We make components and complete machines for the garden trade, on our own moulding, press and assembly lines. Retail chains now ask us for a robotic lawn mower for family gardens, to go with the charging station and boundary-wire set that we already build.

1. It mows lawns of up to 1000 m² inside our boundary wire, unattended, and sweeps at least 240 m² in an hour.
2. One charge lasts 1.5 hours of mowing at a mean draw of 70 W.
3. It works on slopes of up to 35 %. Each driven wheel must give 4.5 N m continuously, for tufts and wet ground.
4. The owner sets the cutting height without tools, from 25 mm or lower to 50 mm or higher, in at least four marked settings.
5. It docks by itself. The station gives 29.4 V DC at 2 A through two contacts 142 mm apart and 90 mm above the ground. They take round pins 6.5 mm across, at least 12 mm long. A 38 kHz infrared guide beam comes from midway between them.
6. It stays within 550 mm long, 580 mm wide and 270 mm high, and under 10 kg, so that one person can carry it.
7. It turns back from an obstacle before pushing with more than 20 N.
8. The blades stop within 2 seconds when someone uses the stop control or lifts the machine, and start again only by a deliberate act. IEC 60335-2-107 applies.
9. It stays outdoors all season, in sun, rain and wet clippings.
10. The owner changes blades with one hand tool. A dealer changes the battery without opening the electronics.
11. We plan 10,000 a year, at a middle price: cost matters, but returns cost more.

We have a toolroom, turning and milling cells, presses, moulding machines and electronics assembly. Regular suppliers cover castings, extrusions, forgings, sheet work, rubber, foam, springs, heat treatment and plating.

The designer's answer:

## What the lawn asks of the machine

**Sweep.** Three blades reach 109 mm from the cutter's axis, so the cut is 218 mm wide. At 28 rpm a wheel of 240 mm runs 0.35 m/s: 0.35 × 0.218 × 3600 = 275 m² an hour.

**Energy.** The station's 29.4 V is seven lithium cells at 4.2 V. One string of 2.6 Ah holds 67 Wh, or 0.96 h at 70 W. Two strings hold 25.9 × 5.2 = 135 Wh, or 1.9 h. With cells of 2.2 Ah they would hold 114 Wh, and last less than 1.5 h once below 92 % of their capacity.

**Slope.** I budget 8.9 kg, or 87 N. A 35 % slope takes 87 × 0.33 = 29 N, and I allow 12 N for soft turf. Each wheel then needs 41 × 0.12 / 2 = 2.5 N m.

**Shock.** Three times the weight on one rear wheel gives 260 N.

## Choices that fix the layout

| Question | Taken | Rejected | Why it loses |
|---|---|---|---|
| Steering | Two driven rear wheels, one castor | Steered front pair | With a 242 mm wheelbase and 40° of lock it turns about a point 288 mm aside, never on the spot, and needs a steering motor |
| Cutter | Three swinging blades of 2.6 g | Rigid steel bar, 220 × 40 × 2 | At 3000 rpm the bar carries 28 J into a stone, one blade 1.1 J |
| Height | Thread of 40 mm lead | Thread of 10 mm lead | 40 mm of travel would twist the motor's cable four turns instead of one |
| Obstacles | Floating shell and bumper with magnetic sensors | Wheel motor current | Climbing already takes 41 N, so a 20 N push can't be told apart |
| Battery | Ahead of the cutter | Over the axle | The centre of mass moves back 0.72 × 203 / 8.9 = 16 mm, and the tipping angle falls from 29° to 23° |

The cutter's axis lies 84 mm ahead of the axle, the battery's middle 203 mm and the castor's stem 268 mm. The bumper is 525 mm wide and the wheels 514 mm over their caps, so an upright obstacle taller than 78 mm meets the bumper before a wheel.

## Wheel drives that keep water out

Each wheel has a 42 mm planetary gear motor inside a sealed tub, rated 4.5 N m with a 9 N m peak. A separate axle runs in a 6902 ball bearing, held by shoulders and circlips that also take thrust. In the shock case the bearing carries 260 × 54.5 / 22.5 = 630 N. The axle is weakest where its drilled hexagon begins, with a bending stress of 260 × 14.5 / 100 = 38 MPa.

The bearing stands 32 mm inside the tread's middle, so the gear's shaft still takes the balance, about 370 N in that shock. The gear's supplier must confirm this.

A 4 × 4 × 16 key carries the torque. At the peak its flank sees 9000 / 6 / (12 × 1.5) = 83 MPa. A lip seal and two O-rings close the passage. The wheel sits on a 10 mm hexagon and comes off with one screw.

There is no brake. Gear friction has to hold the mower on a slope; shorted windings only slow its creep. If a drive slips under 29 × 0.12 / 2 = 1.7 N m, each motor needs a spring-applied brake, which costs money, length and current. On the motor's side of the 169:1 gear it holds only 1.7 / 169 = 0.01 N m, so it can be flat, as it must be: both share the 61 mm between the motors with the leads' plugs.

## A cutter that turns to change its height

The blade motor gives 0.18 N m at 3000 rpm, or about 55 W, and drives the disc directly. It stands in a cup whose thread runs in four acetal strips inside a fixed drum. One turn moves it from 20 to 60 mm. The unit weighs about 1.2 kg, which tries to unscrew it with only 12 × 40 / 2π = 76 N mm. A leaf spring and the friction of the wiper ring hold it.

The user turns the shield's ribbed rim. Below it, 96 teeth leave gaps of 5.8 mm at most, for grass but not fingers. The blade tips pass about 5 mm inside them.

Disc, blades and screws have an inertia of about 0.0006 kg m². Stopping in 2 s takes 0.0006 × 314 / 2 = 0.09 N m, which the shorted motor should give.

## Feeling obstacles and hands

Shell and bumper float together on four rubber buffers and can shift 5 mm. Two magnets over linear Hall sensors should trip at 1.5 mm, an estimated 14 N. At 14 / 1.5 = 9.3 N/mm the push passes 20 N about 0.6 mm later, or 2 ms at 0.35 m/s, before the wheels can stop. Buffers with more travel, softer sideways but not upright, must take up the stopping distance, still to be measured. They need wider gaps round the chassis and ahead of the wheels, and a trip point that allows for the shell's own weight on a slope. If someone presses the nose down, two legs land on the chassis after 1.5 mm and spare the sensors.

Three things brake the blades when the machine is lifted:
- The castor's stem drops 8 mm, away from its sensor.
- A sprung bar under the rear carrying shelf moves before the shelf takes the load.
- A ball switch feels tilt.

The stop bar needs 5 N, rising to 8 N (two springs of 0.48 N/mm). Its switch opens after 1.1 mm of the 3 mm travel, so a push on one end also works. Either bar opens a relay, which the controller leaves open until a key is pressed. A software fault could restart the blades, so bars, castor sensor and tilt switch also trip a latch on the main board. It holds the blade driver's brake on, whatever the controller asks, until the start key resets it. That key has two tracks of its own in the keypad's tail and a core in the keys lead. A hollow that drops the castor trips the latch too; how often is to be tested.

## Materials and processes at 10,000 a year

This volume pays for moulds, stamping dies and heading tools.

| Pieces | Material | Process and what it asks |
|---|---|---|
| Chassis, bumper, shell, grip bar, stop bar | ASA | Moulded; holds up in sun; draft on the walls |
| Inner cover, console, battery lid | ABS | Moulded; shaded places |
| Nose cover | ABS | Die-cut; flat |
| Dome front, lid | PC | Moulded |
| Display pane | PC | Die-cut |
| Wheels, treads | PP-GF30, TPE | Tread moulded onto the wheel; parting through the studs saves slides |
| Hub caps, castor wheel, blade shield | PP | Moulded |
| Cup, drum, drum cap, blade disc, bearing housings | PA6-GF30 | Moulded; bearing seats bored afterwards |
| Thread strips | Acetal | Moulded |
| Axles | Stainless 303 | Turned, milled, broached into a cross hole |
| Motor plates, castor fork | DC01, zinc plated | Stamped |
| Castor stem; blade screws | C10C; 23MnB4 | Cold headed |
| Charging pins | Brass C260, nickel plated | Cold headed |
| Blades | Stainless 420 | Blanked, hardened, ground |
| Blade hub | Aluminium 6061-T6 | Turned in one chucking to run true |
| Detent leaf; springs | Stainless 301; 304 | Stamped; coiled |
| Gaskets, battery pad | Foam | Die-cut |
| Six circuit boards | FR4 | Etched and placed |

Motors, battery, bearings, seals, switches, display, keypad, buffers, magnets and standard screws are bought.

## Leads through a sealed tub

Leads arrive with their plugs on, so every grommet is slit and fits a 16 mm hole that the plugs pass. The blade motor's lead lies in a loop that takes up the one turn. Only a fused 5 V leaves the tub for sensors, keys and the stop circuit. A 3 mm sponge cord, squeezed to 2 mm, seals the inner cover, and a membrane vent lets the tub breathe.

## Building and servicing it

1. Build the cutting unit on the bench and screw it into the chassis.
2. Pass the gear motors in from the sides, then add the bench-built bearing housings.
3. Fit battery, castor and boards, then shut the inner cover.
4. Build shell, buffers, console and lid as one top, and screw it to the chassis.
5. Add bumper, shield, blade disc and wheels.

The battery has its own bay, with five screws from below. The shield covers the rear one, so 9 mm holes in shield and disc let a driver through. Whether the pack also tilts out past the shield must be tried. If not, disc and shield cost seven more screws.

## Check against the brief

The model that follows still lacks the softer buffers and any brakes. The buffers hold up its release, and so do the brakes if the drives slip, stronger gear motors if the torque falls short, and longer pins or a flatter nose if the station's face touches it.

1. **Area:** met for sweep, 275 m² an hour; 1000 m² takes 3.6 h over two charges, or three as the pack ages. Overlap on a real lawn is to be tested.
2. **Run time:** met, 1.9 h at 70 W with a new pack, and 1.5 h until it is down to 78 % of its capacity; below that it falls short. Against cells of 2.2 Ah this costs a higher price and a longer charge.
3. **Slope and torque:** 4.5 N m isn't shown at the wheel: it is the gear motor's bare rating, with nothing over for the shaft seal's drag or the heat in a closed tub. It must be measured there with the tub hot, and a shortfall needs a stronger gear motor. Balance is met on estimate, as it tips back at 29° and the slope is 19°. Grip on wet grass and holding without a brake are to be tested.
4. **Height:** met, 20 to 60 mm in 10 mm steps. The 20 and 60 mm settings share one mark, a full turn apart.
5. **Docking:** pins met for place and thickness, 142 mm apart, 90 mm high and 6.5 mm across. They are 15 mm long, but their tips stand only 357 − 352 = 5 mm ahead of the round nose's middle, so a flat-faced station would miss the 12 mm it needs. The nose must be checked against the station's face; if it touches, the pins must grow or the nose be flattened. Homing is to be tested.
6. **Size and mass:** size met, 493 × 525 × 240 mm. The mass budget of 8.9 kg is to be weighed.
7. **Obstacle force:** missed at mowing speed, as it trips at an estimated 14 N but passes 20 N before it stops; to be tested from every side.
8. **Stopping and the standard:** to be tested, and so are the restart by key, which rests on the latch and not on the controller's software, and false stops on rough ground.
9. **Weather:** to be tested.
10. **Service:** blades met, one 3 mm hex key. Battery met, as the tub stays shut.
11. **Volume and price:** the processes suit 10,000 a year; not costed.

design.py (build123d, millimetres) builds the pieces and their assembly, and ends with product, the parts list, where each made piece names the folder of its shop programs. Its other words: bodies: what moves as one, the first standing still; joins: how the copies of a body hold; joints: a tree, each at 0 in the pose drawn; holds_by: the pair that keeps a setting, or hand, or load; lifted: off the floor for this move; flexible: thin and springy; stops: copies that meet at the end of a range; followers: pushed along until they touch; rolls: how it runs on the floor; springs: their two ends; cables: drawn only; order: each copy with the way it comes from, and how far; show: about six seconds of the product at work; along: threaded on before the wire is fixed; bends: pressed aside as the other moves; yearly: how many are made in a year; spec: the ratings, loads, sizes and flows of such a product; drives: what moves each axis. Part 1 of 4:

FILE: design.py
"""Robotic lawn mower for 1000 m2. The origin lies on the ground under the middle of the axle; the nose points to -y."""

from functools import cache
from math import atan2, cos, degrees, hypot, radians, sin, sqrt, tan

from build123d import *


SIDES = (1, -1)  # left, right
UP, DOWN, FRONT, REAR = (0, 0, 1), (0, 0, -1), (0, -1, 0), (0, 1, 0)
WALL = 3.2  # chassis, shell, wheels
THIN_WALL = 2.5  # covers, dome, console
RIB = 1.8
CORNER_R, THIN_CORNER_R, ROOT_R = WALL / 2, THIN_WALL / 2, 1  # inside corners where a wall turns, and where one stands on another
DRAFT, LEAST_DRAFT, SHUT_OFF = 1, 0.6, 4  # the last where a mould's halves shut on each other
PLAY = 0.2  # between mouldings
SMALL_PILOT, SMALL_CLEAR, SMALL_BOSS, SMALL_DEPTH = 2.3, 3.2, 6.5, 9.5  # for thread-forming screws 2.9
LARGE_PILOT, LARGE_CLEAR, LARGE_BOSS = 3.3, 4.5, 8.5  # for thread-forming screws 4.2
M4_CLEAR, M6_CLEAR = 4.5, 6.6
INSERT_D, INSERT_L = 5, 6  # heat-set insert M4
MAGNET_D, MAGNET_H, MAGNET_BOSS = 6, 3, 9.6
GLUE_GAP = 0.06
PRESS_FIT = 0.08  # of a bearing or bush in its seat
GROMMET_HOLE, GROMMET_T, GROMMET_LIP, GROMMET_BARB = 16, 3, 2, 0.8  # every plug passes the hole
CABLE_D, POWER_WIRE_D, POWER_WIRE_PITCH, SENSOR_LEAD_D, SENSOR_LEAD_PITCH = 4, 2.2, 4, 3.2, 4.8  # the sensors' leads are 3 x 0.14 mm2, in a jacket
BOARD_T = 1.6

# Drive wheel: built about z, its inner face on z = 0
AXLE_Z = 120  # also the radius over the studs
WHEEL_X, WHEEL_W, WHEEL_R = 226, 30, 112
RING_R = 92  # inside of the flat outer ring
SPOKES, SPOKE_W, SPOKE_SINK, SPOKE_RAMP = 5, 43, 3, 8
FACE_Z = WHEEL_W - SPOKE_SINK  # the spokes' face
WINDOW_FOOT = 9  # where the walls round the windows end
TREAD_T = 2.5
TREAD_W = WHEEL_W - TREAD_T
STUD_WAVES, STUD_ROWS = 15, (23, 14.5, 6, 14.5)  # the studs run in a zigzag over three rows
STUD_W, STUD_T, STUD_DRAFT, STUD_EDGE_R = 8, 4.4, 5, 0.8  # each is a paddle across the tread
GUSSET_L, GUSSET_T = 2.4, 2.2  # with a gusset behind it
WHEEL_TURNS = {1: 137, -1: 95}  # a spoke's angle from the nose, upward
HEX_AF, HEX_L = 10, 18  # hexagon of the axle
HUB_D, WELL_D = 17, 20  # the well takes the screw and its washer
WELL_Z = HEX_L + WALL
CAP_D, CAP_EDGE, CAP_H = 56, 2.8, 4.2
HOOK_R, HOOK_W, HOOK_T, HOOK_L, HOOK_BARB, HOOK_TURN = 20, 6, 1.4, 10, 0.6, 18  # the cap's two hooks

# Bumper: the round deck with its turned-down rim. It hangs from the shell, and floats with it round the chassis
DECK_Z, RIM_Z, RIM_DRAFT, RIM_EDGE_R = 102, 78, 1.5, 2
DECK_R, DECK_Y = 270, -82
LEDGE_END = [(264, -146), (250, -127), (172, -125)]  # rear edge of the ledge, from the rim inward
LEDGE_CORNER_R = 2.5  # inside the rim
BUMP_TRAVEL = 5  # each way, until it meets the chassis
BUMPER_POSTS = [(92, -315, 124), (178, -228, 146), (186, -135, 158)]  # x, y and top
POST_BORE, POST_WALL, POST_SOCKET = 6.4, 2, 1.5
DECK_RIBS, DECK_RIB_Z = (30, 44, 58, 68), 90  # angles from the nose
PIN_X, PIN_Z, PIN_D, PIN_L, PIN_TIP_R = 71, 90, 6.5, 15, 1.5  # charging pins
PIN_SEAT_Y, PIN_COLLAR_D, PIN_COLLAR_T, PIN_THREAD_L, PIN_PAD_T = -340, 9, 2, 12, 3
EYE_X, EYE_D, EYE_L, EYE_Y, EYE_SINK_Y = 4.5, 3, 3, -348, -350.4  # infrared docking eyes, each in a countersunk hole
EYE_CASE = 7.5
NOSE_HALF, NOSE_T, NOSE_SCREW = 82, 2, (58, -313)  # a box round the pins' terminals and the eyes, shut from below
LEAD_X, LEAD_Y, LEAD_Z, LEAD_HOLE = 30, -314, 132, 12  # ways for the leads through deck and tub
SENSOR_ROW, CHARGE_ROW = 1.5, -3.5  # heights of the leads in a front grommet

# Chassis: a sealed tub with a prow ahead of it, a shelf behind it and a skirt below
PROW, PROW_RIB_X = [(168, -168), (172, -190), (146, -266), (110, -296)], 88  # left half, from the rear
SHELF_HALF, SHELF_FRONT, SHELF_REAR, SHELF_CORNER_R = 180, 50, 114, 20  # also the carrying grip
TUB = [(105, 94), (172, 52), (172, -170), (100, -256)]  # left half, from the rear
TUB_CORNER_R, TUB_TOP, TUB_UNDER = 20, 152, 89
SKIRT_Z, SKIRT_FRONT, SKIRT_RAKE = 36, -160, 18
FLOOR_Z = TUB_UNDER + WALL
FLOOR_RIBS, FLOOR_RIB_H = 12, 4.5

# Grip bar: the hand that lifts the shelf lifts it first, and so opens the stop circuit
GRIP_BAR_L, GRIP_BAR_FRONT, GRIP_BAR_REAR, GRIP_BAR_LIP, GRIP_BAR_RIBS, GRIP_BAR_RIB_PITCH = 180, 95, 117.5, 6, 7, 28
GRIP_STEM_X, GRIP_STEM_Y, GRIP_STEM_BORE, GRIP_FINGER_Z = 70, 104, 3.4, 103
GRIP_GUIDE_D, GRIP_GUIDE_FOOT, GRIP_GUIDE_Z = 6.5, 86, 108  # room to rock, so that a pull on one end also reaches the switch
SWITCH_BOSS, SWITCH_PILOT, SWITCH_PILOT_L = 5, 1.7, 7.5  # for thread-forming screws 2.2

# Inner cover on a sponge cord
SEAL_D, SEAL_INSET, GROOVE_W, GROOVE_ROOT_W, SEAL_SQUEEZED = 3, 1.9, 3.7, 2.7, 2  # the groove's root pinches the cord
LIP_T, LIP_DROP, INNER_LIP_DROP = 2, 2.7, 8.5  # the deep inner lip keeps the edge straight between the screws
COVER_Z = TUB_TOP + SEAL_SQUEEZED + THIN_WALL  # top of the flat part
EAR_T, EAR_OUT = 3, 8.5
EAR_PLACES = [(-1, 0.24), (0, 0.1), (0, 0.85), (1, 0.68), (2, 0.25), (3, 0.25)]  # side of the tub, and share of its length
HOOD_W, HOOD_L, HOOD_Y, HOOD_Z, HOOD_DRAFT = 200, 238, -128, 179, 20
HOOD_KNEE_Y, HOOD_FALL = -200, 14  # ahead of the knee it falls with the bonnet
COVER_LEAD = (-130, -60)
VENT_AT, VENT_HOLE, VENT_D, VENT_H = (130, -60), 10, 17, 5  # the tub breathes through a membrane

# Battery, in a bay that opens downward ahead of the cutter, where it keeps the nose down on a slope; main switch
PACK_L, PACK_W, PACK_H, PACK_X, PACK_Z = 132, 68, 38, 9, 95  # 2 x 7 cells 18650, lying
BAY_L, BAY_W, BAY_Y, BAY_TOP, BAY_CORNER_R, BAY_PLAY = 152, 70, -203.5, 135, 3, 0.3
BAY_LEAD, PACK_SOCKET_Y = (-65, -190), -14  # plug and slack lie beside the pack
FOAM_L, FOAM_W, FOAM_T, FOAM_CORNER_R = 50, 30, 3, 4
BAY_LID_L, BAY_LID_W, BAY_LID_RIBS = 187, 96, (-45, 0, 45)
BAY_SCREWS = [(x, BAY_Y + y) for x, y in ((45, -43), (-45, -43), (88.5, 18.5), (-88.5, 18.5), (0, 43))]
GASKET_T, GASKET_SQUEEZED, GASKET_W = 2, 1.4, 4
SWITCH_AT, SWITCH_HOLE, SWITCH_PANEL, SWITCH_TAB_Y, SWITCH_TAB_Z = (-84, 92.7, 124), 20, 2.2, 3.5, 22  # in the tub's rear wall

# Wheel drive: built about z, which points outward from the gearbox's face
PAD_X, PAD_L, PAD_W = 173, 78, 55  # seat on the tub's side
GEAR_D, GEAR_L, CAN_L, ENCODER_L = 42, 57, 67, 14
GEAR_BOSS_D, GEAR_BOSS_H, GEAR_PCD = 25, 2.5, 32
GEAR_SHAFT_D, GEAR_SHAFT_L, FACE_TAP = 12, 22, 8
FEATHER_W, FEATHER_L, FEATHER_Z, KEYSEAT_H, KEYWAY_H, KEYSEAT_PRESS = 4, 16, 5, 2.5, 1.8, 0.02  # parallel key DIN 6885 A 4 x 4 x 16, in a seat P9
DRIVE_RING_D, RING_CORD, RING_GROOVE_W, RING_GROOVE_H, RING_STRETCH = 45, 2, 2.7, 1.5, 0.3  # O-ring 45 x 2; stretched, it stays in an upright face
PLATE_T, PLATE_CORNER_R = 3, 6
STUB_PITCH, STUB_D, STUB_L = (56, 34), 9, 8  # screw bosses on the seat, which also locate plate and housing
BEARING_D, BEARING_OD, BEARING_W, BEARING_Z = 15, 28, 7, 32  # ball bearing 6902
SHAFT_GROOVE_D, SHAFT_GROOVE_W, BORE_GROOVE_D, BORE_GROOVE_W, GROOVE_EDGE = 14.3, 1.1, 29.4, 1.3, 2.2  # circlips DIN 471 15 x 1 and DIN 472 28 x 1.2
SHOULDER_Z, SHOULDER_D, SHOULDER_T = BEARING_Z + BEARING_W, 25.2, 3
LIP_SEAL_D, LIP_SEAL_OD, LIP_SEAL_W, LIP_SEAL_Z = 14, 28, 7, SHOULDER_Z + SHOULDER_T
COUPLING_D, COUPLING_Z, COUPLING_DEPTH, COLLAR_D, HEX_BLANK_D = 20, 4, 21, 18, 11.4
KEYWAY_L, CHIP_HOLE_D, CHIP_HOLE_Z = 18, 5, 23  # the broach runs out into a cross hole
AXLE_END = WHEEL_X - PAD_X + HEX_L
AXLE_TAP_DEPTH, AXLE_DRILL_DEPTH = 15, 18

# Cutting unit: heights count from the blades, but the drum's from the ground
CUTTER_Y, CUT_HEIGHT, CUT_LOW, CUT_HIGH = -84, 50, 20, 60
CUP_R, CUP_Z, CUP_TOP, CUP_WALL = 44, 29, 109, 3
LEAD, STARTS, THREAD_H, THREAD_MID_W, THREAD_FLANK, THREAD_PLAY = 40, 8, 2, 2.3, 30, 0.35
PITCH = LEAD / STARTS
BAND_Z, BAND_TEETH, BAND_FLAT = 88, 3, 43  # the cup's thread, with two flats at the mould's parting
NOTCHES, NOTCH_R, CUP_TURN = 4, 44.9, 45  # a detent each 10 mm of height; the cup stands with a notch at the leaf
SHAFT_D, SHAFT_FLAT, FLAT_L, SET_SCREW_L = 8, 7, 16, 6
DRUM_R, DRUM_WALL, DRUM_TOP, COLLAR_Z, DRUM_TAB = 46.4, 3.4, 160, 98.5, 1.5
FLANGE_R, FLANGE_T, FLANGE_RING_D, FLANGE_PLAY = 71, 3.6, 130, 0.9
WIPER_D, WIPER_CORD, WIPER_GROOVE_R, WIPER_GROOVE_H = 88, 3, 46.6, 3.5
STRIPS, STRIP_TURN, STRIP_ANGLE, STRIP_T = 4, 45, 40, 3  # thread strips in pockets of the drum
DRUM_SCREWS, DRUM_SCREW_R = 8, 60
LEAF_R, LEAF_L, LEAF_H, LEAF_T, LEAF_BEND_R, LEAF_NOSE, LEAF_CORNER_R = 48.6, 32, 61, 0.3, 1.2, 3.4, 1
MOTOR_D, MOTOR_L, MOTOR_PCD, MOTOR_SHAFT_L, MOTOR_RING_D = 57, 70, 38, 25, 50
MOTOR_Z = CUP_Z + CUP_WALL
SHIELD = [(25, CUP_Z), (47, CUP_Z), (52, 21.5), (116.5, 20)]  # r, z of its upper face
SHIELD_SCREW_R, SHIELD_RIBS, SHIELD_RIB_Z = 34, 12, 15
GATE_POCKET_D, GATE_POCKET_H = 8, 0.8
COMB_TEETH, COMB_T, COMB_R, COMB_FOOT, COMB_TOP = 96, 2.6, 121, -3, 14  # gaps under 6, which pass grass and no finger
TICK_R, TICK_L, TICK_W, TICK_DEPTH, TICK_STEP = 104, 12, 1.2, 0.4, 2  # one tick for each 10 mm of height, in degrees apart
ACCESS_R, ACCESS_D = CUTTER_Y - BAY_SCREWS[-1][1], 9  # holes in shield and disc, for the battery lid's rear screw
BLADE_HUB_Z, BLADE_HUB_TOP = MOTOR_Z - MOTOR_SHAFT_L, 24
BLADE_HUB_D, BLADE_FLANGE_D, BLADE_FLANGE_T, BLADE_PILOT_D, BLADE_PCD, BLADE_SET_Z = 20, 42, 5, 16, 31, 19.5
DISC_R, DISC_T, DISC_Z, DISC_CONE = 92, 3, 1.2, (26, 50)
BLADES, PIVOT_R = 3, 83
BLADE_L, BLADE_W, BLADE_T, BLADE_EYE, BLADE_HOLE, BLADE_BEVEL, BLADE_LAND, BLADE_CORNER_R = 35, 18, 0.6, 9, 6.3, 20, 0.1, 0.5
PIVOT_D, PIVOT_HEAD_D, PIVOT_HEAD_H, PIVOT_KEY, PIVOT_KEY_DEPTH, RELIEF_D, RELIEF_L = 6, 10, 3, 3, 2.2, 3.1, 1.1

# Castor: built about its stem, the ground on z = 0
CASTOR_Y, CASTOR_TRAIL, CASTOR_D, CASTOR_W, CASTOR_EDGE_R = -268, 26, 64, 22, 5
CASTOR_RIBS, CASTOR_HUB_D, SLEEVE_D, BOLT_HOLE, CASTOR_TURN = 5, 15, 10, 6.2, 15
FORK_W, FORK_T, FORK_L, FORK_Z = 26, 2.5, 30, 68  # inside width, sheet, crown's length and underside
FORK_LEG = [(15, 59, 8), (36, 37, 10), (36, 22, 10), (17, 22, 10), (-15, 59, 8)]  # y, z and radius of the corners
STEM_D, STEM_COLLAR_D, STEM_HEAD_D, STEM_HEAD_H, STEM_PLAY = 8, 14, 11, 1.6, 0.5  # 0.4 is left when the stem is plated and the bushes are pressed in
BUSH_OD, BUSH_L, BUSH_FLANGE_D, BUSH_FLANGE_T = 10, 10, 15, 1
STEM_BOSS_D, STEM_BOSS_Z, STEM_BOSS_TOP, STEM_DROP = 16, 76, 112, 8
CLIP_D, CLIP_T, CLIP_GROOVE_W = 6, 0.7, 0.75
CLIP_Z = STEM_BOSS_TOP + BUSH_FLANGE_T + STEM_DROP
STEM_TOP = CLIP_Z + 3

# Shell
SHELL_HALF, SHELL_NOSE_R, SHELL_CORNER_R = 197, 265, 110
SHELL_TAIL = [(197, 113), (131, 119), (0, 135)]  # corner, end of the ridge, middle
SHELL_FOOT_Z, SHELL_FOOT_RISE = 103.5, 2.2  # lower edge at the nose, and its rise to the rear in degrees
SHELL_DRAFT, SHELL_TOP_HALF, SHOULDER_CROWN, SHELL_EDGE_R = 1.5, 204, 2, 3
SHELL_ROWS = [  # y; bonnet z; foot of the crease x, z; ridge x, z; shoulder z at SHELL_TOP_HALF
    (-360, 127, 72, 120, 74, 121, 68),
    (-320, 150, 81, 142, 85, 144, 97),
    (-280, 168, 89, 162, 99, 166, 123),
    (-240, 182, 96, 177, 112, 182, 145),
    (-200, 192, 102, 187, 122, 193, 160),
    (-160, 199, 106, 194, 129, 199, 169),
    (-120, 203, 110, 198, 133, 203, 174),
    (-80, 205, 113, 201, 135, 205, 177),
    (-40, 206, 116, 203, 136, 206.5, 179),
    (0, 206, 118, 204, 136, 207, 181),
    (40, 206, 120, 204, 135, 207, 182),
    (80, 206, 121, 204, 134, 206, 183),
    (120, 204, 122, 203, 133, 204, 184),
    (160, 202, 123, 201, 132, 202, 184),
]
SCOOP_Z, SCOOP_GAP, SCOOP_BANK = 194, 2, 64  # the hollow that the dome lies in
AXLE_NOTCH_R, SWITCH_NOTCH_R = 28, 22
OPENING_W, OPENING_FRONT, OPENING_REAR = 110, -69, -30  # for the lid's swan necks; rain drains through it
TRAY_OUT, TRAY_WALL, TRAY_FLOOR, TRAY_CORNER_R, TRAY_PLUG_HOLE = 4.6, 2.6, 184, 2, (20, 10)  # a dry tray for the key board
POSTS = [(128, -256, 128), (140, 94, 160)]  # x, y and top of the towers that carry the shell
TOWER_D, BUFFER_D, BUFFER_H, BUFFER_STUD, BUFFER_PLATE, BUFFER_TAP = 24, 15, 25, 10, 1.5, 5
REST_AT, REST_W, REST_T, REST_GAP = (118, -277), 10, 1.3, 1.5  # pressed down, the nose lands on the prow with two legs, before its magnets reach their sensors

# Dome: a fixed front and a lid, cut from one bevelled body with a spherical top
DOME_NOSE_R, DOME_NOSE_Y, DOME_SPREAD, DOME_BEVEL, DOME_EDGE_R = 82, -48, 11, 35, 4
DOME_TOP_R, DOME_TOP_Y, DOME_TOP_Z = 620, 8, 224.5
DOME_TAIL_R, DOME_TAIL_Y, DOME_TAIL_DRAFT = 300, 131, 22
SEAM_Y, SEAM_GAP = -42, 2
LID_Y = SEAM_Y + SEAM_GAP / 2  # the lid's front edge
DOME_SCREWS = [(0, -108), (59.5, -48), (-59.5, -48)]  # two stand where the open lid bears
HINGE_X, HINGE_Y, HINGE_Z, HINGE_D, HINGE_L, LID_OPEN = 46.7, -64, 212.5, 5, 4.6, 95  # open, it leans past centre
ARM_T, ARM_W, ARM_SHANK_W, ARM_SWEEP = 4.4, 8, 6.4, 89  # the lid's swan necks, one at each end of its two pins
ARM_PLACES = [side * HINGE_X + end * (HINGE_L + ARM_T) / 2 for side in SIDES for end in SIDES]
CRADLE_T = 4
GRIP_W, GRIP_Y = 36, 136  # lip to lift the lid by
CATCH_AT = (78, 60)  # magnets
BAR_Y, BAR_L, BAR_W, BAR_SIDE_R, BAR_END_R, BAR_PROUD, BAR_EDGE_R = 105, 128, 25, 280, 4.5, 7, 3.5  # stop bar
BAR_TRAVEL, BAR_WALL, BAR_STEM_X, BAR_STEM_D = 3, 2, 40, 6.1
BAR_FOOT_Z, BAR_GUIDE_D, BAR_DRAIN_D = 210.5, 6.3, 13  # room to rock, so that a push on one end also reaches the switch
SPRING_OD, SPRING_WIRE, SPRING_COILS, SPRING_FREE, SPRING_FITTED = 8.4, 0.6, 5, 16, 11

# Console under the lid
CONSOLE_Z, CONSOLE_FRONT, CONSOLE_INSET, CONSOLE_DRAFT = 204, -79, 7, 25
CONSOLE_SCREWS = [(60, -66), (66, -10), (82, 85)]
BAR_SEAT_Z, TRAY_TOP = CONSOLE_Z + SPRING_FITTED, CONSOLE_Z - THIN_WALL - GASKET_SQUEEZED
DISPLAY_Y, DISPLAY_L, DISPLAY_W, PANE_T, PANE_LAP, PANE_CORNER_R = 55, 66, 18, 1, 4, 2
KEYPAD_Y, KEYPAD_L, KEYPAD_W, KEYPAD_T, KEY_PITCH, KEY_D, TAIL_SLOT = 5, 100, 50, 0.8, 22, 14, (12, -16)
FINGER_D, FINGER_HOLE, BAR_STOP_D = 4, 7, 11  # the collar round the bar's finger stops the bar and keeps the rain out
STOP_L, STOP_W, STOP_H, STOP_FREE = 19.8, 6.4, 10.2, 13.8  # long-stroke microswitch 20 x 10: its case, and its plunger's top
STOP_GAP, STOP_STROKE = 0.3, 3.3  # it opens after 0.8, so a bar presses it 1.9 further than it needs, and never home
STOP_X, STOP_PINS, STOP_HOLES, STOP_HOLE_Z = 2.5, (-8, 0.8, 8), (-4.75, 4.75), 2.9  # its middle beside its plunger, its pins and its fixing holes
GRIP_SWITCH_Z = GRIP_FINGER_Z + STOP_GAP + STOP_FREE  # the grip bar's hangs upside down

# Circuit boards: middle and underside, size, screws and sockets in the board's own plan
MAIN_AT, MAIN_SIZE = (-118, -94, 102), (90, 136)
MAIN_HOLES = [(x, y) for x in (-40, 40) for y in (-63, 0, 63)]
MAIN_SOCKETS = {"battery": (24, 58), "switch": (7, 58), "charge": (-7, 58), "right motor": (-38, 38), "left motor": (-38, 16), "blade motor": (38, -22), "keys": (-38, -30), "sensors": (0, -62), "grip": (39, 42)}
SENSOR_AT, SENSOR_SIZE = (0, -218, 147), (176, 34)
SENSOR_HOLES = [(-62, 11), (0, -11), (62, 11)]
SENSOR_SOCKETS = {"left bump": (48, -2), "left eye": (32, -2), "lift": (20, -2), "right eye": (-28, -2), "right bump": (-44, -2), "main": (0, 11)}
HALL_SIZE, HALL_MIDDLE_Y, HALL_HOLES, HALL_LEAD = (36, 22), -4, [(-14, 0), (14, 0)], (0, -11)  # the sensor sits at the origin
BUMP_AT, BUMP_OFFSET = (88, -280, 112), 2  # the magnet hangs askew over its sensor, where the field changes fastest
BUMP_MAGNET = (BUMP_AT[0] + BUMP_OFFSET, BUMP_AT[1] + BUMP_OFFSET, BUMP_AT[2] + BOARD_T + 5)
LIFT_Z = STEM_TOP + MAGNET_H + 3
KEY_Z = 187.4
KEY_OUTLINE = [(16, 112), (16, 85), (45, 85), (45, -22)]
KEY_HOLES = [(40, -16), (-40, -16), (40, 79), (-40, 79)]
KEY_SOCKETS = {"main": (-34, 26), "keypad": (12, -12)}  # the first hangs under the board
BUZZER_AT, BUZZER_HOLE = (30, 23), 14  # it hangs under the board, and sounds through the tray's floor
DISPLAY_PINS = (32, DISPLAY_Y - 15.5)  # pin 1 of the display's 16; the row lies along its top edge, so it reads from the rear, where the lid opens
DISPLAY_BOARD, DISPLAY_BEZEL, DISPLAY_STAND = (80, 36), (71.3, 24.3, 7.6), 3  # LCD module 1602

# Standard fasteners: head's diameter and height, and the key
BUTTON_HEADS = {4: (7.6, 2.2, 2.5), 6: (10.5, 3.3, 4)}  # ISO 7380
PAN_HEADS = {2.2: (4.2, 1.8), 2.9: (5.5, 2.4), 4.2: (8, 3.5)}  # thread-forming screws
NUTS = {4: (7, 3.2, 0), 6: (10, 5.2, 1.8)}  # across flats, height, height of the nylon collar
WASHERS = {3: (3.2, 9, 0.8), 4: (4.3, 12, 1), 6: (6.4, 18, 1.6)}  # ISO 7093: bore, outside, thickness
LUG_T, LUG_W, LUG_L, LUG_TUBE = 1.6, 8, 14, 4.2  # ring terminal M4


# ---------------------------------------------------------------- Features that many pieces share

def slope(angle):
    return tan(radians(angle))


def polar(r, angle):
    return r * cos(radians(angle)), r * sin(radians(angle))


def both_sides(points):
    """The points and their images on the other side."""
    return [(side * x, *rest) for x, *rest in points for side in SIDES]


def outline(half):
    """A closed outline from the corners of its left half."""
    return [*half, *((-x, y) for x, y in reversed(half) if x)]


def drafted(sketch, z0, z1, draft=DRAFT):
    """The sketch laid at z0 and drawn to z1, narrowing by the draft."""
    prism = Solid.extrude(Pos(0, 0, z0) * sketch.faces()[0], (0, 0, z1 - z0))
    walls = [face for face in prism.faces() if abs(face.normal_at().Z) < 0.5]
    return prism.draft(walls, Plane((0, 0, z0), z_dir=(0, 0, z1 - z0)), draft) if draft else prism


def peg(d, z0, z1, draft=LEAST_DRAFT):
    """A round boss or core pin, d across at z0 and narrowing toward z1."""
    base, length = Plane((0, 0, z0), x_dir=(1, 0, 0), z_dir=(0, 0, z1 - z0)), abs(z1 - z0)
    return Solid.make_cone(d / 2, d / 2 - length * slope(draft), length, base) if draft else Solid.make_cylinder(d / 2, length, base)


def pilot(d, z0, z1):
    """The drafted hole for a thread-forming screw, with its mouth at z0: d across half-way along the thread."""
    return peg(d + 0.1, z0, z1)


def edges_at(shape, z):
    """The edges that lie at this height."""
    return shape.edges().filter_by(lambda edge: all(abs((edge @ u).Z - z) < 0.01 for u in (0, 0.5, 1)))


def roots(shape, z):
    """The edges round all that stands on the level face at this height."""
    return [edge for face in shape.faces().filter_by(Plane.XY).filter_by_position(Axis.Z, z - 0.01, z + 0.01) for wire in face.inner_wires() for edge in wire.edges()]


def crest(shape):
    """The edges in which the faces that look up meet the walls below them."""
    walls = shape.faces().filter_by(lambda face: abs(face.normal_at().Z) < 0.5).edges()
    return [edge for edge in shape.faces().filter_by(lambda face: face.normal_at().Z > 0.5).edges() if edge in walls]


def eased(body, z, r):
    """The body with its edges at this height rounded."""
    return body.fillet(r, edges_at(body, z))


def plate(length, width, corner=0):
    """A rectangle with round corners, as a sketch."""
    with BuildSketch() as sketch:
        RectangleRounded(length, width, corner) if corner else Rectangle(length, width)
    return sketch.sketch


def rib(start, end, z0, z1, thick=RIB):
    """A rib between two points in plan, rooted at z0."""
    run = Vector(*end) - Vector(*start)
    return Pos(Vector(*start) + run / 2) * Rot(0, 0, degrees(atan2(run.Y, run.X))) * drafted(plate(run.length, thick), z0, z1, LEAST_DRAFT)


def turned(points):
    """A body of revolution about z from its (r, z) corners."""
    with BuildPart() as body:
        with BuildSketch(Plane.XZ):
            Polygon(*points, align=None)
        revolve(axis=Axis.Z)
    return body.part


def boss(d, z0, z1, draft=LEAST_DRAFT):
    """A peg that stands on the face at z0, with a round corner at its root."""
    sunk = z0 - (0.5 if z1 > z0 else -0.5)
    with BuildPart() as body:
        add([peg(d, z0, z1, draft), peg(d + 2 * ROOT_R + 0.2, z0, sunk, 0)])
        fillet(roots(body, z0), ROOT_R)
    return body.part


def ring(inner_r, outer_r, z0, z1):
    return turned([(inner_r, z0), (outer_r, z0), (outer_r, z1), (inner_r, z1)])


def ring_groove(bore, z0, z1, stretch=0):
    """The groove in a face for an O-ring of this bore."""
    return ring(bore / 2 + stretch, bore / 2 + stretch + RING_GROOVE_W, z0, z1)


def at(point, way=UP):
    """A place whose z points the given way."""
    return Plane(point, z_dir=way).location


def circle_of(r, count, start=0):
    return [polar(r, start + 360 * k / count) for k in range(count)]


def sector(inner_r, outer_r, angle):
    """Part of a ring, centred on +x, as a sketch."""
    with BuildSketch() as sketch:
        with BuildLine():
            for r in (inner_r, outer_r):
                ThreePointArc(polar(r, -angle / 2), (r, 0), polar(r, angle / 2))
            for a in (-angle / 2, angle / 2):
                Line(polar(inner_r, a), polar(outer_r, a))
        make_face()
    return sketch.sketch


# ---------------------------------------------------------------- Outer bodies

def shell_plan(inset):
    nose, half = SHELL_NOSE_R - inset, SHELL_HALF - inset
    (_, corner_y), (ridge_x, ridge_y), (_, tail_y) = SHELL_TAIL
    with BuildSketch() as plan:
        with BuildLine():
            side = [(half, DECK_Y - sqrt(nose**2 - half**2)), (half, corner_y - inset), (ridge_x, ridge_y - inset)]
            Polyline(side)
            Polyline([(-x, y) for x, y in side])
            ThreePointArc(side[0], (0, DECK_Y - nose), (-half, side[0][1]))
            ThreePointArc(side[2], (0, tail_y - inset), (-ridge_x, side[2][1]))
        make_face()
        fillet(plan.vertices().sort_by(Axis.Y)[:2], SHELL_CORNER_R - inset)
        fillet([v for v in plan.vertices() if abs(v.X) > ridge_x + 1 and v.Y > 0], 8 - inset)
    return plan.sketch


def shell_top(inset):
    """All that lies under bonnet, creases and shoulders."""
    sections = []
    for k, (y, bonnet, foot_x, foot_z, ridge_x, ridge_z, edge_z) in enumerate(SHELL_ROWS):
        before, after = SHELL_ROWS[max(k - 1, 0)], SHELL_ROWS[min(k + 1, len(SHELL_ROWS) - 1)]
        drop = inset * hypot(1, (after[1] - before[1]) / (after[0] - before[0]), 0.25)
        crown = ((ridge_x + SHELL_TOP_HALF) / 2, (ridge_z + edge_z) / 2 + SHOULDER_CROWN)
        with BuildSketch(Plane.XZ.offset(-y)) as section:
            with BuildLine(Pos(0, -drop)):
                ThreePointArc((-foot_x, foot_z), (0, bonnet), (foot_x, foot_z))
                for s in SIDES:
                    Line((s * foot_x, foot_z), (s * ridge_x, ridge_z))
                    ThreePointArc((s * ridge_x, ridge_z), (s * crown[0], crown[1]), (s * SHELL_TOP_HALF, edge_z))
                    Line((s * SHELL_TOP_HALF, edge_z), (s * SHELL_TOP_HALF, 20))
                Line((-SHELL_TOP_HALF, 20), (SHELL_TOP_HALF, 20))
            make_face()
        sections.append(section.sketch.face().outer_wire())
    return Solid.make_loft(sections)


def dome_plan(inset, tail_y=220):
    """A round nose, and two sides that spread toward the rear."""
    r = DOME_NOSE_R - inset
    x, y = polar(r, -DOME_SPREAD)
    y += DOME_NOSE_Y
    tail_x = x + (tail_y - y) * slope(DOME_SPREAD)
    with BuildSketch() as plan:
        with BuildLine():
            ThreePointArc((-x, y), (0, DOME_NOSE_Y - r), (x, y))
            Polyline((x, y), (tail_x, tail_y), (-tail_x, tail_y), (-x, y))
        make_face()
    return plan.sketch


def dome_sphere(inset):
    return Pos(0, DOME_TOP_Y, DOME_TOP_Z - DOME_TOP_R) * Rot(0, 90, 0) * Solid.make_sphere(DOME_TOP_R - inset)


def dome_tail(inset, z0):
    d = 2 * (DOME_TAIL_R - inset + (SCOOP_Z - z0) * slope(DOME_TAIL_DRAFT))
    return Pos(0, DOME_TAIL_Y - DOME_TAIL_R) * peg(d, z0, DOME_TOP_Z + 10, DOME_TAIL_DRAFT)


def shell_foot(drop=0):
    """The sloping plane of the shell's lower edge."""
    return Plane((0, DECK_Y - SHELL_NOSE_R, SHELL_FOOT_Z - drop), x_dir=(1, 0, 0), z_dir=(0, *polar(1, 90 + SHELL_FOOT_RISE)))


@cache
def shell_body(inset):
    """The shell as a solid; with an inset, the room inside it, which runs on below the lower edge."""
    below, bank = 10, 24
    with BuildPart() as body:
        add(drafted(shell_plan(inset - below * slope(SHELL_DRAFT)), SHELL_FOOT_Z - below, DOME_TOP_Z, SHELL_DRAFT))
        add(shell_top(inset), mode=Mode.INTERSECT)
        if not inset:  # a blend where the top meets the wall
            walls = body.faces().filter_by(GeomType.BSPLINE, reverse=True).edges()
            fillet([edge for edge in body.faces().filter_by(GeomType.BSPLINE).edges() if edge in walls], SHELL_EDGE_R)
        mouth = dome_plan(-SCOOP_GAP - bank * slope(SCOOP_BANK) - inset * slope(45 - SCOOP_BANK / 2))
        add(drafted(mouth, SCOOP_Z + bank - inset, SCOOP_Z - inset, SCOOP_BANK), mode=Mode.SUBTRACT)
        if inset:
            fillet(crest(body), CORNER_R)
        split(bisect_by=shell_foot(inset))
    return body.part


@cache
def dome_body(inset):
    """Dome front and lid as one solid; with an inset, the room inside, which runs on below the foot."""
    z0 = SCOOP_Z - inset
    with BuildPart() as body:
        add(drafted(dome_plan(inset / cos(radians(DOME_BEVEL)) - inset * slope(DOME_BEVEL)), z0, DOME_TOP_Z + 5, DOME_BEVEL))
        add(dome_sphere(inset), mode=Mode.INTERSECT)
        crown = body.faces().filter_by(GeomType.SPHERE).edges()
        fillet([e for e in crown if e.center().Y < DOME_TAIL_Y], DOME_EDGE_R - inset)
        add(dome_tail(inset, z0 - 1), mode=Mode.INTERSECT)
    return body.part


def bar_plan(inset):
    """A lens with blunt ends."""
    with BuildSketch() as plan:
        Rectangle(BAR_L - 2 * inset, 2 * BAR_W)
        for side in SIDES:
            with Locations((0, side * (BAR_SIDE_R - BAR_W / 2))):
                Circle(BAR_SIDE_R - inset, mode=Mode.INTERSECT)
        fillet(plan.vertices(), BAR_END_R - inset)
    return Pos(0, BAR_Y) * plan.sketch


def prow_plan(inset):
    """The deck ahead of the tub; with an inset, the room under it, which is open to the rear."""
    end = Vector(PROW[0]) + (Vector(PROW[0]) - Vector(PROW[1])).normalized() * 3 * inset
    with BuildSketch() as plan:
        Polygon(*outline([(end.X, end.Y), *PROW[1:]])[::-1], align=None)
        if inset:
            offset(amount=-inset, kind=Kind.INTERSECTION)
    return plan.sketch


def bumper_plan(inset):
    """The round deck with its two ledges, clear of prow and tub; with an inset, the room under it."""
    with BuildSketch() as opening:
        Polygon(*outline([(PROW[1][0], 0), *PROW[1:]])[::-1], align=None)
        offset(amount=BUMP_TRAVEL + inset, kind=Kind.INTERSECTION)
    with BuildSketch() as plan:
        Polygon(*outline([(DECK_R + 20, DECK_Y - DECK_R - 20), (DECK_R + 20, LEDGE_END[0][1] - 30), *LEDGE_END]), align=None)
        if inset:
            offset(amount=-inset, kind=Kind.INTERSECTION)
        with Locations(Location((0, DECK_Y), 90)):
            Circle(DECK_R - inset, mode=Mode.INTERSECT)
        add(opening.sketch, mode=Mode.SUBTRACT)
        if inset:
            fillet(plan.vertices().sort_by(Axis.Y)[-2 * len(LEDGE_END):], LEDGE_CORNER_R)
    return plan.sketch


def tray_corners(inset):
    """Of the tray round the key board."""
    out = TRAY_OUT - inset
    return outline([(x + out, y + (out if y > 0 else -out)) for x, y in KEY_OUTLINE])[::-1]


def tray_plan(inset):
    with BuildSketch() as plan:
        Polygon(*tray_corners(inset), align=None)
        fillet(plan.vertices(), TRAY_CORNER_R)
    return plan.sketch


def wheel_window(grow):
    """The opening between two spokes, centred on +x."""
    half = 180 / SPOKES
    apex = (SPOKE_W / 2 - grow) / sin(radians(half))
    with BuildSketch() as window:
        x, y = polar(WHEEL_R, half)
        Polygon((apex, 0), (apex + x, -y), (apex + x, y), align=None)
        with Locations(Rot(0, 0, 180)):
            Circle(RING_R - 1 + grow, mode=Mode.INTERSECT)
        fillet(window.vertices(), 1 + grow)
    return window.sketch


def stud_places():
    """Angle and row of each stud."""
    count = STUD_WAVES * len(STUD_ROWS)
    return [(360 * k / count, STUD_ROWS[k % len(STUD_ROWS)]) for k in range(count)]


def shelf_plan(inset):
    """The shelf behind the tub; with an inset, the room under it, which is open to the front."""
    front = SHELF_FRONT - 3 * inset
    with BuildSketch() as plan:
        with Locations((0, front)):
            Rectangle(2 * (SHELF_HALF - inset), SHELF_REAR - inset - front, align=(Align.CENTER, Align.MIN))
        fillet(plan.vertices().group_by(Axis.Y)[-1], SHELF_CORNER_R - inset)
    return plan.sketch


def tub_plan(inset):
    with BuildSketch() as plan:
        Polygon(*outline(TUB)[::-1], align=None)
        if inset:
            offset(amount=-inset, kind=Kind.INTERSECTION)
        fillet(plan.vertices(), TUB_CORNER_R - inset)
    return plan.sketch


def tub_ears():
    """The cover's screws round the tub: each one's place, and the point on the wall that it is tied to."""
    corners, ears = outline(TUB), []
    for k, share in EAR_PLACES:
        a, b = Vector(corners[k]), Vector(corners[k + 1])
        foot, out = a + (b - a) * share, Vector(a.Y - b.Y, b.X - a.X).normalized()
        ears += [[(side * p.X, p.Y) for p in (foot + out * EAR_OUT, foot - out * LIP_T / 2)] for side in SIDES]
    return ears


def hall_places():
    """The two bump sensors, and the lift sensor over the castor's stem."""
    return [*both_sides([BUMP_AT]), (0, CASTOR_Y, LIFT_Z)]


def grip_stems():
    return both_sides([(GRIP_STEM_X, GRIP_STEM_Y)])


def spring_feet():
    """Two springs stand on the console under the stop bar, and two in the grip bar under the shelf."""
    return both_sides([(BAR_STEM_X, BAR_Y, CONSOLE_Z), (GRIP_STEM_X, GRIP_STEM_Y, GRIP_GUIDE_FOOT - SPRING_FITTED)])


def grip_switch_seats():
    """The faces of the two bosses on the tub's rear wall; z points to the rear."""
    return [at((STOP_X + x, GRIP_STEM_Y - STOP_W / 2, GRIP_SWITCH_Z - STOP_HOLE_Z), REAR) for x in STOP_HOLES]


def board_screws(place, holes):
    return [(place[0] + x, place[1] + y, place[2]) for x, y in holes]


def row_of(count, pitch):
    """Evenly spaced places, counted from the middle of their row."""
    return [(k - (count - 1) / 2) * pitch for k in range(count)]


def stub_places():
    return [(a * STUB_PITCH[0] / 2, b * STUB_PITCH[1] / 2) for a in SIDES for b in SIDES]


def drive_place(side):
    """The gearbox's face on the tub's side; x runs along the mower."""
    return Plane((side * PAD_X, 0, AXLE_Z), x_dir=FRONT, z_dir=(side, 0, 0)).location


def axle_place(side, x=PAD_X):
    """On the axle's line, turned as the wheel stands."""
    ahead, up = polar(1, WHEEL_TURNS[side])
    return Plane((side * x, 0, AXLE_Z), x_dir=(0, -ahead, up), z_dir=(side, 0, 0)).location


def thread_tooth(root_r, crest_r, start, sweep_angle):
    """A stretch of the height thread that passes +x at z = 0. Cup and strips are equally thick at half its depth."""
    half = lambda r: THREAD_MID_W / 2 + (r - CUP_R - THREAD_H / 2) * slope(THREAD_FLANK) * (1 if root_r > crest_r else -1)
    sunk = root_r + (0.4 if root_r > crest_r else -0.4)
    corners = [(sunk, 0, -half(sunk)), (crest_r, 0, -half(crest_r)), (crest_r, 0, half(crest_r)), (sunk, 0, half(sunk))]
    tooth = Solid.sweep(Face(Wire.make_polygon(corners)), Edge.make_helix(LEAD, LEAD * sweep_angle / 360, CUP_R), is_frenet=True)
    return Pos(0, 0, LEAD * start / 360) * Rot(0, 0, start) * tooth


# ---------------------------------------------------------------- Chassis, bumper, inner cover, battery bay

def apron_room(plan):
    return eased(drafted(plan(WALL), RIM_Z - 1, DECK_Z - WALL, RIM_DRAFT), DECK_Z - WALL, CORNER_R)


def apron(plan, ribs=()):
    """A level plate with a turned-down rim, and ribs under it."""
    with BuildPart() as body:
        add(drafted(plan(0), RIM_Z, DECK_Z, RIM_DRAFT))
        fillet(body.edges().group_by(Axis.Z)[-1], RIM_EDGE_R)
        with BuildPart(mode=Mode.SUBTRACT):
            add(apron_room(plan))
            if ribs:
                add(ribs, mode=Mode.SUBTRACT)
    return body.part


def tub_room():
    """The sealed room, less all that stands on its floor."""
    with BuildPart() as room:
        add(drafted(tub_plan(WALL), TUB_TOP + 1, FLOOR_Z, LEAST_DRAFT))
        bay = drafted(plate(BAY_L + 2 * WALL, BAY_W + 2 * WALL, BAY_CORNER_R + WALL), FLOOR_Z - 1, BAY_TOP + WALL, LEAST_DRAFT)
        add(Pos(0, BAY_Y) * eased(bay, BAY_TOP + WALL, WALL), mode=Mode.SUBTRACT)
        fillet(edges_at(room, FLOOR_Z), CORNER_R)
        with Locations((0, CUTTER_Y)):
            add(peg(2 * (FLANGE_R + FLANGE_PLAY + RIB), FLOOR_Z - 1, FLOOR_Z + 3), mode=Mode.SUBTRACT)
            add([rib(polar(FLANGE_R, 360 * k / FLOOR_RIBS), polar(DECK_R, 360 * k / FLOOR_RIBS), FLOOR_Z - 1, FLOOR_Z + FLOOR_RIB_H) for k in range(FLOOR_RIBS)], mode=Mode.SUBTRACT)
            add(peg(2 * (FLANGE_R + FLANGE_PLAY), FLOOR_Z, FLOOR_Z + 6, -DRAFT))  # pilot for the drum's flange
        for x, y in BAY_SCREWS:  # each boss is tied to the bay's wall
            tie = (x, BAY_Y) if abs(x) < BAY_L / 2 else (0, y)
            add([Pos(x, y) * peg(LARGE_BOSS, FLOOR_Z - 1, TUB_UNDER + 14), rib((x, y), tie, FLOOR_Z - 1, TUB_UNDER + 13, WALL)], mode=Mode.SUBTRACT)
        for places, foot in ((board_screws(MAIN_AT, MAIN_HOLES), FLOOR_Z), (board_screws(SENSOR_AT, SENSOR_HOLES), BAY_TOP + WALL)):
            add([Pos(x, y) * peg(SMALL_BOSS, foot - 1, z) for x, y, z in places], mode=Mode.SUBTRACT)
    return room.part


def battery_bay():
    """The room for the pack; two ribs hold it off the end where its plug lies."""
    x = PACK_X - PACK_L / 2 - RIB / 2 - BAY_PLAY
    with BuildPart() as bay:
        add(drafted(plate(BAY_L, BAY_W, BAY_CORNER_R), TUB_UNDER - 1, BAY_TOP, LEAST_DRAFT))
        fillet(edges_at(bay, BAY_TOP), CORNER_R)
        add([rib((x, s * (BAY_W / 2 + 1)), (x, s * (BAY_W / 2 - 6)), BAY_TOP, PACK_Z + 4) for s in SIDES], mode=Mode.SUBTRACT)
    return bay.part


def chassis_cores():
    """The hollows that open downward: battery bay, towers, tall screw posts and the grip bar's guides."""
    under = DECK_Z - WALL - 1
    cores = [Pos(0, BAY_Y) * battery_bay()]
    cores += [Pos(x, y) * eased(peg(TOWER_D - 2 * THIN_WALL, under, top - THIN_WALL, RIM_DRAFT), top - THIN_WALL, THIN_CORNER_R) for x, y, top in both_sides(POSTS)]
    cores += [Pos(ear) * peg(5.2, under, COVER_Z - 18) for ear, _ in tub_ears()]
    cores += [Pos(p) * peg(GRIP_GUIDE_D, GRIP_GUIDE_FOOT, GRIP_GUIDE_Z) for p in grip_stems()]
    return cores + [Pos(x, CASTOR_Y + y) * peg(3.4, under, LIFT_Z - SMALL_DEPTH) for x, y in HALL_HOLES]


def front_holes():
    """For the two grommets toward the nose."""
    return [at((s * LEAD_X, TUB[-1][1], LEAD_Z), FRONT) * peg(GROMMET_HOLE, -2 * WALL, 80, 0) for s in SIDES]


def rear_holes():
    """For the main switch with its sunk seat, for the rear grommet, and for the grip switch's screws."""
    holes = [at(SWITCH_AT, REAR) * (peg(SWITCH_HOLE, -2 * WALL, 0, 0) + peg(SWITCH_HOLE + 6, 0, 60, 0))]
    holes += [at((LEAD_X, TUB[0][1], LEAD_Z), REAR) * peg(GROMMET_HOLE, -2 * WALL, 60, 0)]
    return holes + [seat * pilot(SWITCH_PILOT, 0, -SWITCH_PILOT_L) for seat in grip_switch_seats()]


def drive_seat_cuts():
    """Gearbox hole, O-ring groove and pilot holes of a drive's seat."""
    cuts = [peg(GEAR_D + 0.6, 1, -6, 0), ring_groove(DRIVE_RING_D, -RING_GROOVE_H, 1, RING_STRETCH)]
    return cuts + [Pos(p) * pilot(LARGE_PILOT, STUB_L, -2.7) for p in stub_places()]


def tub_haunch():
    """The tub's wall under prow and shelf, with the round corner in which it meets them."""
    under = DECK_Z - WALL
    with BuildPart() as haunch:
        add([drafted(tub_plan(-WALL), under, DECK_Z, 0), drafted(tub_plan(0), under, TUB_UNDER, DRAFT)])
        fillet(roots(haunch, under), ROOT_R)
        add([drafted(plan(0), RIM_Z, under, RIM_DRAFT) for plan in (prow_plan, shelf_plan)], mode=Mode.INTERSECT)
    return haunch.part


def shelf_end():
    """The plane in which the shelf's rim ends toward the front. It leans with the step in the mould's parting."""
    under = DECK_Z - WALL
    return Plane((0, SHELF_FRONT + (under - RIM_Z) * slope(RIM_DRAFT), under), x_dir=(1, 0, 0), z_dir=(0, *polar(1, SHUT_OFF)))

def make_chassis():
    under = DECK_Z - WALL
    with BuildPart() as chassis:
        add(apron(shelf_plan))
        split(bisect_by=shelf_end())
        add(apron(prow_plan, [rib((s * PROW_RIB_X, TUB[-1][1] + 1.5), (s * PROW_RIB_X, PROW[-1][1]), under + 1, DECK_RIB_Z) for s in SIDES]))
        # The tub, and the skirt that keeps feet out from the sides and the rear; its raked ends ride over humps
        add([drafted(tub_plan(0), under, TUB_TOP, LEAST_DRAFT), drafted(tub_plan(0), under, TUB_UNDER, DRAFT)])
        wall = chassis.faces().filter_by(lambda face: face.bounding_box().max.Z > DECK_Z + 1).edges()
        fillet([edge for edge in edges_at(chassis, DECK_Z) if edge in wall], ROOT_R)
        add(tub_haunch())
        with BuildPart(mode=Mode.PRIVATE) as skirt:
            add(drafted(tub_plan(0), under, SKIRT_Z, DRAFT))
            add(eased(drafted(tub_plan(WALL), SKIRT_Z - 1, TUB_UNDER, LEAST_DRAFT), TUB_UNDER, ROOT_R), mode=Mode.SUBTRACT)
            split(bisect_by=Plane((0, SKIRT_FRONT, TUB_UNDER), z_dir=(0, *polar(1, SKIRT_RAKE))))
        add(skirt.part)
        add(rib((0, CUTTER_Y + COMB_R + 2), (0, CUTTER_Y + COMB_R + 2 + TICK_L), TUB_UNDER + 1, TUB_UNDER - 8))  # index for the shield's ticks
        for side in SIDES:
            with Locations(drive_place(side)):
                add(drafted(plate(PAD_L, PAD_W, PLATE_CORNER_R), -2, 0, 0))
                add([Pos(p) * peg(STUB_D, 0, STUB_L) for p in stub_places()])
        # Posts for the cover's screws, the shell's buffers and the Hall boards
        for ear, foot in tub_ears():
            add([Pos(ear) * peg(LARGE_BOSS + 1.1, under, COVER_Z - EAR_T), rib(foot, Vector(foot) * 0.3 + Vector(ear) * 0.7, under, TUB_TOP - LIP_DROP - 1, THIN_WALL)])
        add([Pos(x, y) * eased(boss(TOWER_D, DECK_Z, top, RIM_DRAFT), top, THIN_WALL) for x, y, top in both_sides(POSTS)])
        hall_posts = [p for place in hall_places() for p in board_screws(place, HALL_HOLES)]
        add([Pos(x, y) * peg(SMALL_BOSS + 0.5, DECK_Z - 1, z) for x, y, z in hall_posts])
        # Guides of the grip bar, and bosses for its switch
        add([Pos(p) * peg(GRIP_GUIDE_D + 4, DECK_Z - 1, z) for p in grip_stems() for z in (GRIP_GUIDE_FOOT, GRIP_GUIDE_Z)])
        add([seat * peg(SWITCH_BOSS, 0, -SWITCH_PILOT_L - 1, -DRAFT) for seat in grip_switch_seats()])
        # The castor's boss, with its gussets
        with Locations((0, CASTOR_Y)):
            add([peg(STEM_BOSS_D, under + 1, STEM_BOSS_Z), peg(STEM_BOSS_D, DECK_Z - 1, STEM_BOSS_TOP)])
            add([rib((0, 0), polar(30, a), under + 1, STEM_BOSS_Z + 5, THIN_WALL) for a in (200, 240, 300, 340)])
            add([rib((0, 0), (0, TUB[-1][1] + 1.5 - CASTOR_Y), DECK_Z - 1, z, THIN_WALL) for z in (STEM_BOSS_Z + 5, STEM_BOSS_TOP - 1)])
        add(tub_room(), mode=Mode.SUBTRACT)
        add(chassis_cores() + front_holes() + rear_holes(), mode=Mode.SUBTRACT)
        add([drive_place(side) * cut for side in SIDES for cut in drive_seat_cuts()], mode=Mode.SUBTRACT)
        holes = [Pos(ear) * pilot(LARGE_PILOT, COVER_Z - EAR_T, under) for ear, _ in tub_ears()]
        holes += [Pos(x, y) * peg(M4_CLEAR, top, under, 0) for x, y, top in both_sides(POSTS)]
        holes += [Pos(x, y) * pilot(SMALL_PILOT, z, under) for x, y, z in hall_posts]
        holes += [Pos(x, y) * pilot(SMALL_PILOT, z, z - SMALL_DEPTH) for x, y, z in board_screws(MAIN_AT, MAIN_HOLES) + board_screws(SENSOR_AT, SENSOR_HOLES)]
        holes += [Pos(p) * pilot(LARGE_PILOT, TUB_UNDER, TUB_UNDER + 11.5) for p in BAY_SCREWS]
        holes += [Pos(x, CUTTER_Y + y) * peg(LARGE_CLEAR, TUB_UNDER, FLOOR_Z, 0) for x, y in circle_of(DRUM_SCREW_R, DRUM_SCREWS)]
        holes += [Pos(0, GRIP_STEM_Y) * peg(FINGER_HOLE, DECK_Z, under, 0)]
        holes += [Pos(0, CUTTER_Y) * peg(2 * CUP_R + 1, TUB_UNDER, FLOOR_Z, 0), Pos(BAY_LEAD) * peg(GROMMET_HOLE, BAY_TOP, BAY_TOP + WALL, 0)]
        holes += [Pos(0, CUTTER_Y) * ring_groove(FLANGE_RING_D, FLOOR_Z - RING_GROOVE_H, FLOOR_Z)]
        holes += [Pos(0, CASTOR_Y) * (peg(BUSH_OD - PRESS_FIT, z, z + s * BUSH_L, 0) + peg(BUSH_OD - 0.6, z, under)) for z, s in ((STEM_BOSS_Z, 1), (STEM_BOSS_TOP, -1))]
        add(holes, mode=Mode.SUBTRACT)
    return chassis.part


def nose_holes():
    """For the charging pins, and the countersunk ones for the docking eyes."""
    reach, eye = 60, EYE_D + GLUE_GAP
    pin = peg(PIN_COLLAR_D + PLAY, 0, reach, 0) + peg(4 + PLAY, -PIN_PAD_T - 1, 0, 0)
    sunk = turned([(0, -WALL), (eye / 2, -WALL), (eye / 2, 0), (eye / 2 + 2, 2), (eye / 2 + 2, reach), (0, reach)])
    return [at((s * PIN_X, PIN_SEAT_Y, PIN_Z), FRONT) * pin for s in SIDES] + [at((s * EYE_X, EYE_SINK_Y, PIN_Z), FRONT) * sunk for s in SIDES]


def post_cores():
    """The bumper's posts are hollow from below, for screw and driver."""
    return [Pos(x, y) * peg(POST_BORE, top - THIN_WALL, DECK_Z - WALL - 1, -LEAST_DRAFT) for x, y, top in both_sides(BUMPER_POSTS)]


def make_bumper():
    under, nose_floor = DECK_Z - WALL, RIM_Z + NOSE_T
    ribs = [Pos(0, DECK_Y) * rib(polar(170, s * a - 90), polar(DECK_R, s * a - 90), under + 1, DECK_RIB_Z) for a in DECK_RIBS for s in SIDES]
    ribs += [rib((s * NOSE_HALF, PROW[-1][1]), (s * NOSE_HALF, DECK_Y - DECK_R), under + 1, nose_floor) for s in SIDES]
    ribs += [Pos(s * PIN_X, PIN_SEAT_Y + PIN_PAD_T - 3.9) * drafted(plate(12, 8), under + 1, PIN_Z - 7, LEAST_DRAFT) for s in SIDES]  # pads behind the pins
    with BuildPart() as bumper:
        add(apron(bumper_plan, ribs))
        with Locations(*both_sides([NOSE_SCREW])):
            add(peg(SMALL_BOSS, under + 1, nose_floor))
            add(pilot(SMALL_PILOT, nose_floor, under), mode=Mode.SUBTRACT)
        for x, y, top in both_sides(BUMPER_POSTS):  # each post's socket takes a boss of the shell
            with Locations((x, y)):
                add(peg(POST_BORE + 2 * POST_WALL, top + POST_SOCKET, DECK_Z - 1, -LEAST_DRAFT))
                add([peg(SMALL_BOSS + 2 * PLAY, top, top + POST_SOCKET, -15), peg(SMALL_CLEAR, top, top - THIN_WALL, 0)], mode=Mode.SUBTRACT)
        add(post_cores() + nose_holes() + [Pos(s * LEAD_X, LEAD_Y) * peg(LEAD_HOLE, DECK_Z, under, 0) for s in SIDES], mode=Mode.SUBTRACT)
    return bumper.part


def nose_cover_sizes():
    """Half its width, its rear edge, and the radius of its front: it lies between the bumper's rims, and drains all round."""
    return NOSE_HALF + 1, PROW[-1][1] - BUMP_TRAVEL - WALL - 0.5, DECK_R - WALL - 0.5


def make_nose_cover():
    half, rear, r = nose_cover_sizes()
    with BuildPart() as cover:
        with BuildSketch() as plan:
            with Locations((0, rear)):
                Rectangle(2 * half, DECK_R, align=(Align.CENTER, Align.MAX))
            with Locations((0, DECK_Y)):
                Circle(r, mode=Mode.INTERSECT)
            fillet(plan.vertices(), 1)
            with Locations(*both_sides([NOSE_SCREW])):
                Circle(SMALL_CLEAR / 2, mode=Mode.SUBTRACT)
        extrude(amount=NOSE_T)
    return cover.part


def grip_stem_cores():
    """The grip bar's stems are hollow from below, up to their screws."""
    return [Pos(p) * peg(GRIP_STEM_BORE, RIM_Z - BAR_TRAVEL - THIN_WALL, GRIP_GUIDE_Z - SMALL_DEPTH) for p in grip_stems()]


def make_grip_bar():
    """A trough under the shelf's rim. Pulled home, its floor meets the rim and its tall wall the shelf."""
    floor, half = RIM_Z - BAR_TRAVEL, GRIP_BAR_L / 2 - 3
    front, rear = GRIP_BAR_FRONT + BAR_WALL / 2 + PLAY, GRIP_BAR_REAR - BAR_WALL / 2 - PLAY
    with BuildPart() as bar:
        add(Pos(0, (front + rear) / 2) * drafted(plate(GRIP_BAR_L, GRIP_BAR_REAR - GRIP_BAR_FRONT, 3), floor, floor - THIN_WALL))
        fillet(bar.edges().group_by(Axis.Z)[0], 1.5)
        add([rib((-half, y), (half, y), floor, top, BAR_WALL) for y, top in ((front, DECK_Z - WALL - BAR_TRAVEL), (rear, floor + GRIP_BAR_LIP))])
        fillet(edges_at(bar, floor).filter_by(Axis.X).filter_by_position(Axis.Y, front, rear), ROOT_R)
        add([rib((x, front), (x, GRIP_STEM_Y + 5), floor, GRIP_GUIDE_FOOT, 1.5) for x in row_of(GRIP_BAR_RIBS, GRIP_BAR_RIB_PITCH)])
        add(Pos(0, GRIP_STEM_Y) * peg(FINGER_D, floor, GRIP_FINGER_Z))
        with Locations(*grip_stems()):
            add(peg(BAR_STEM_D, floor, GRIP_GUIDE_Z))
            add(pilot(SMALL_PILOT, GRIP_GUIDE_Z, GRIP_GUIDE_Z - SMALL_DEPTH), mode=Mode.SUBTRACT)
        add(grip_stem_cores(), mode=Mode.SUBTRACT)
    return bar.part


def hood(inset):
    """The raised middle of the inner cover, over the cutting unit and the sensor board."""
    with BuildPart() as body:
        add(Pos(0, HOOD_Y) * drafted(plate(HOOD_W - 2 * inset, HOOD_L - 2 * inset, 30 - inset), COVER_Z - 1 - inset, HOOD_Z - inset, HOOD_DRAFT))
        split(bisect_by=Plane((0, HOOD_KNEE_Y, HOOD_Z), z_dir=(0, *polar(1, HOOD_FALL - 90))).offset(inset))
        fillet(crest(body), THIN_CORNER_R + THIN_WALL - inset)
    return body.part
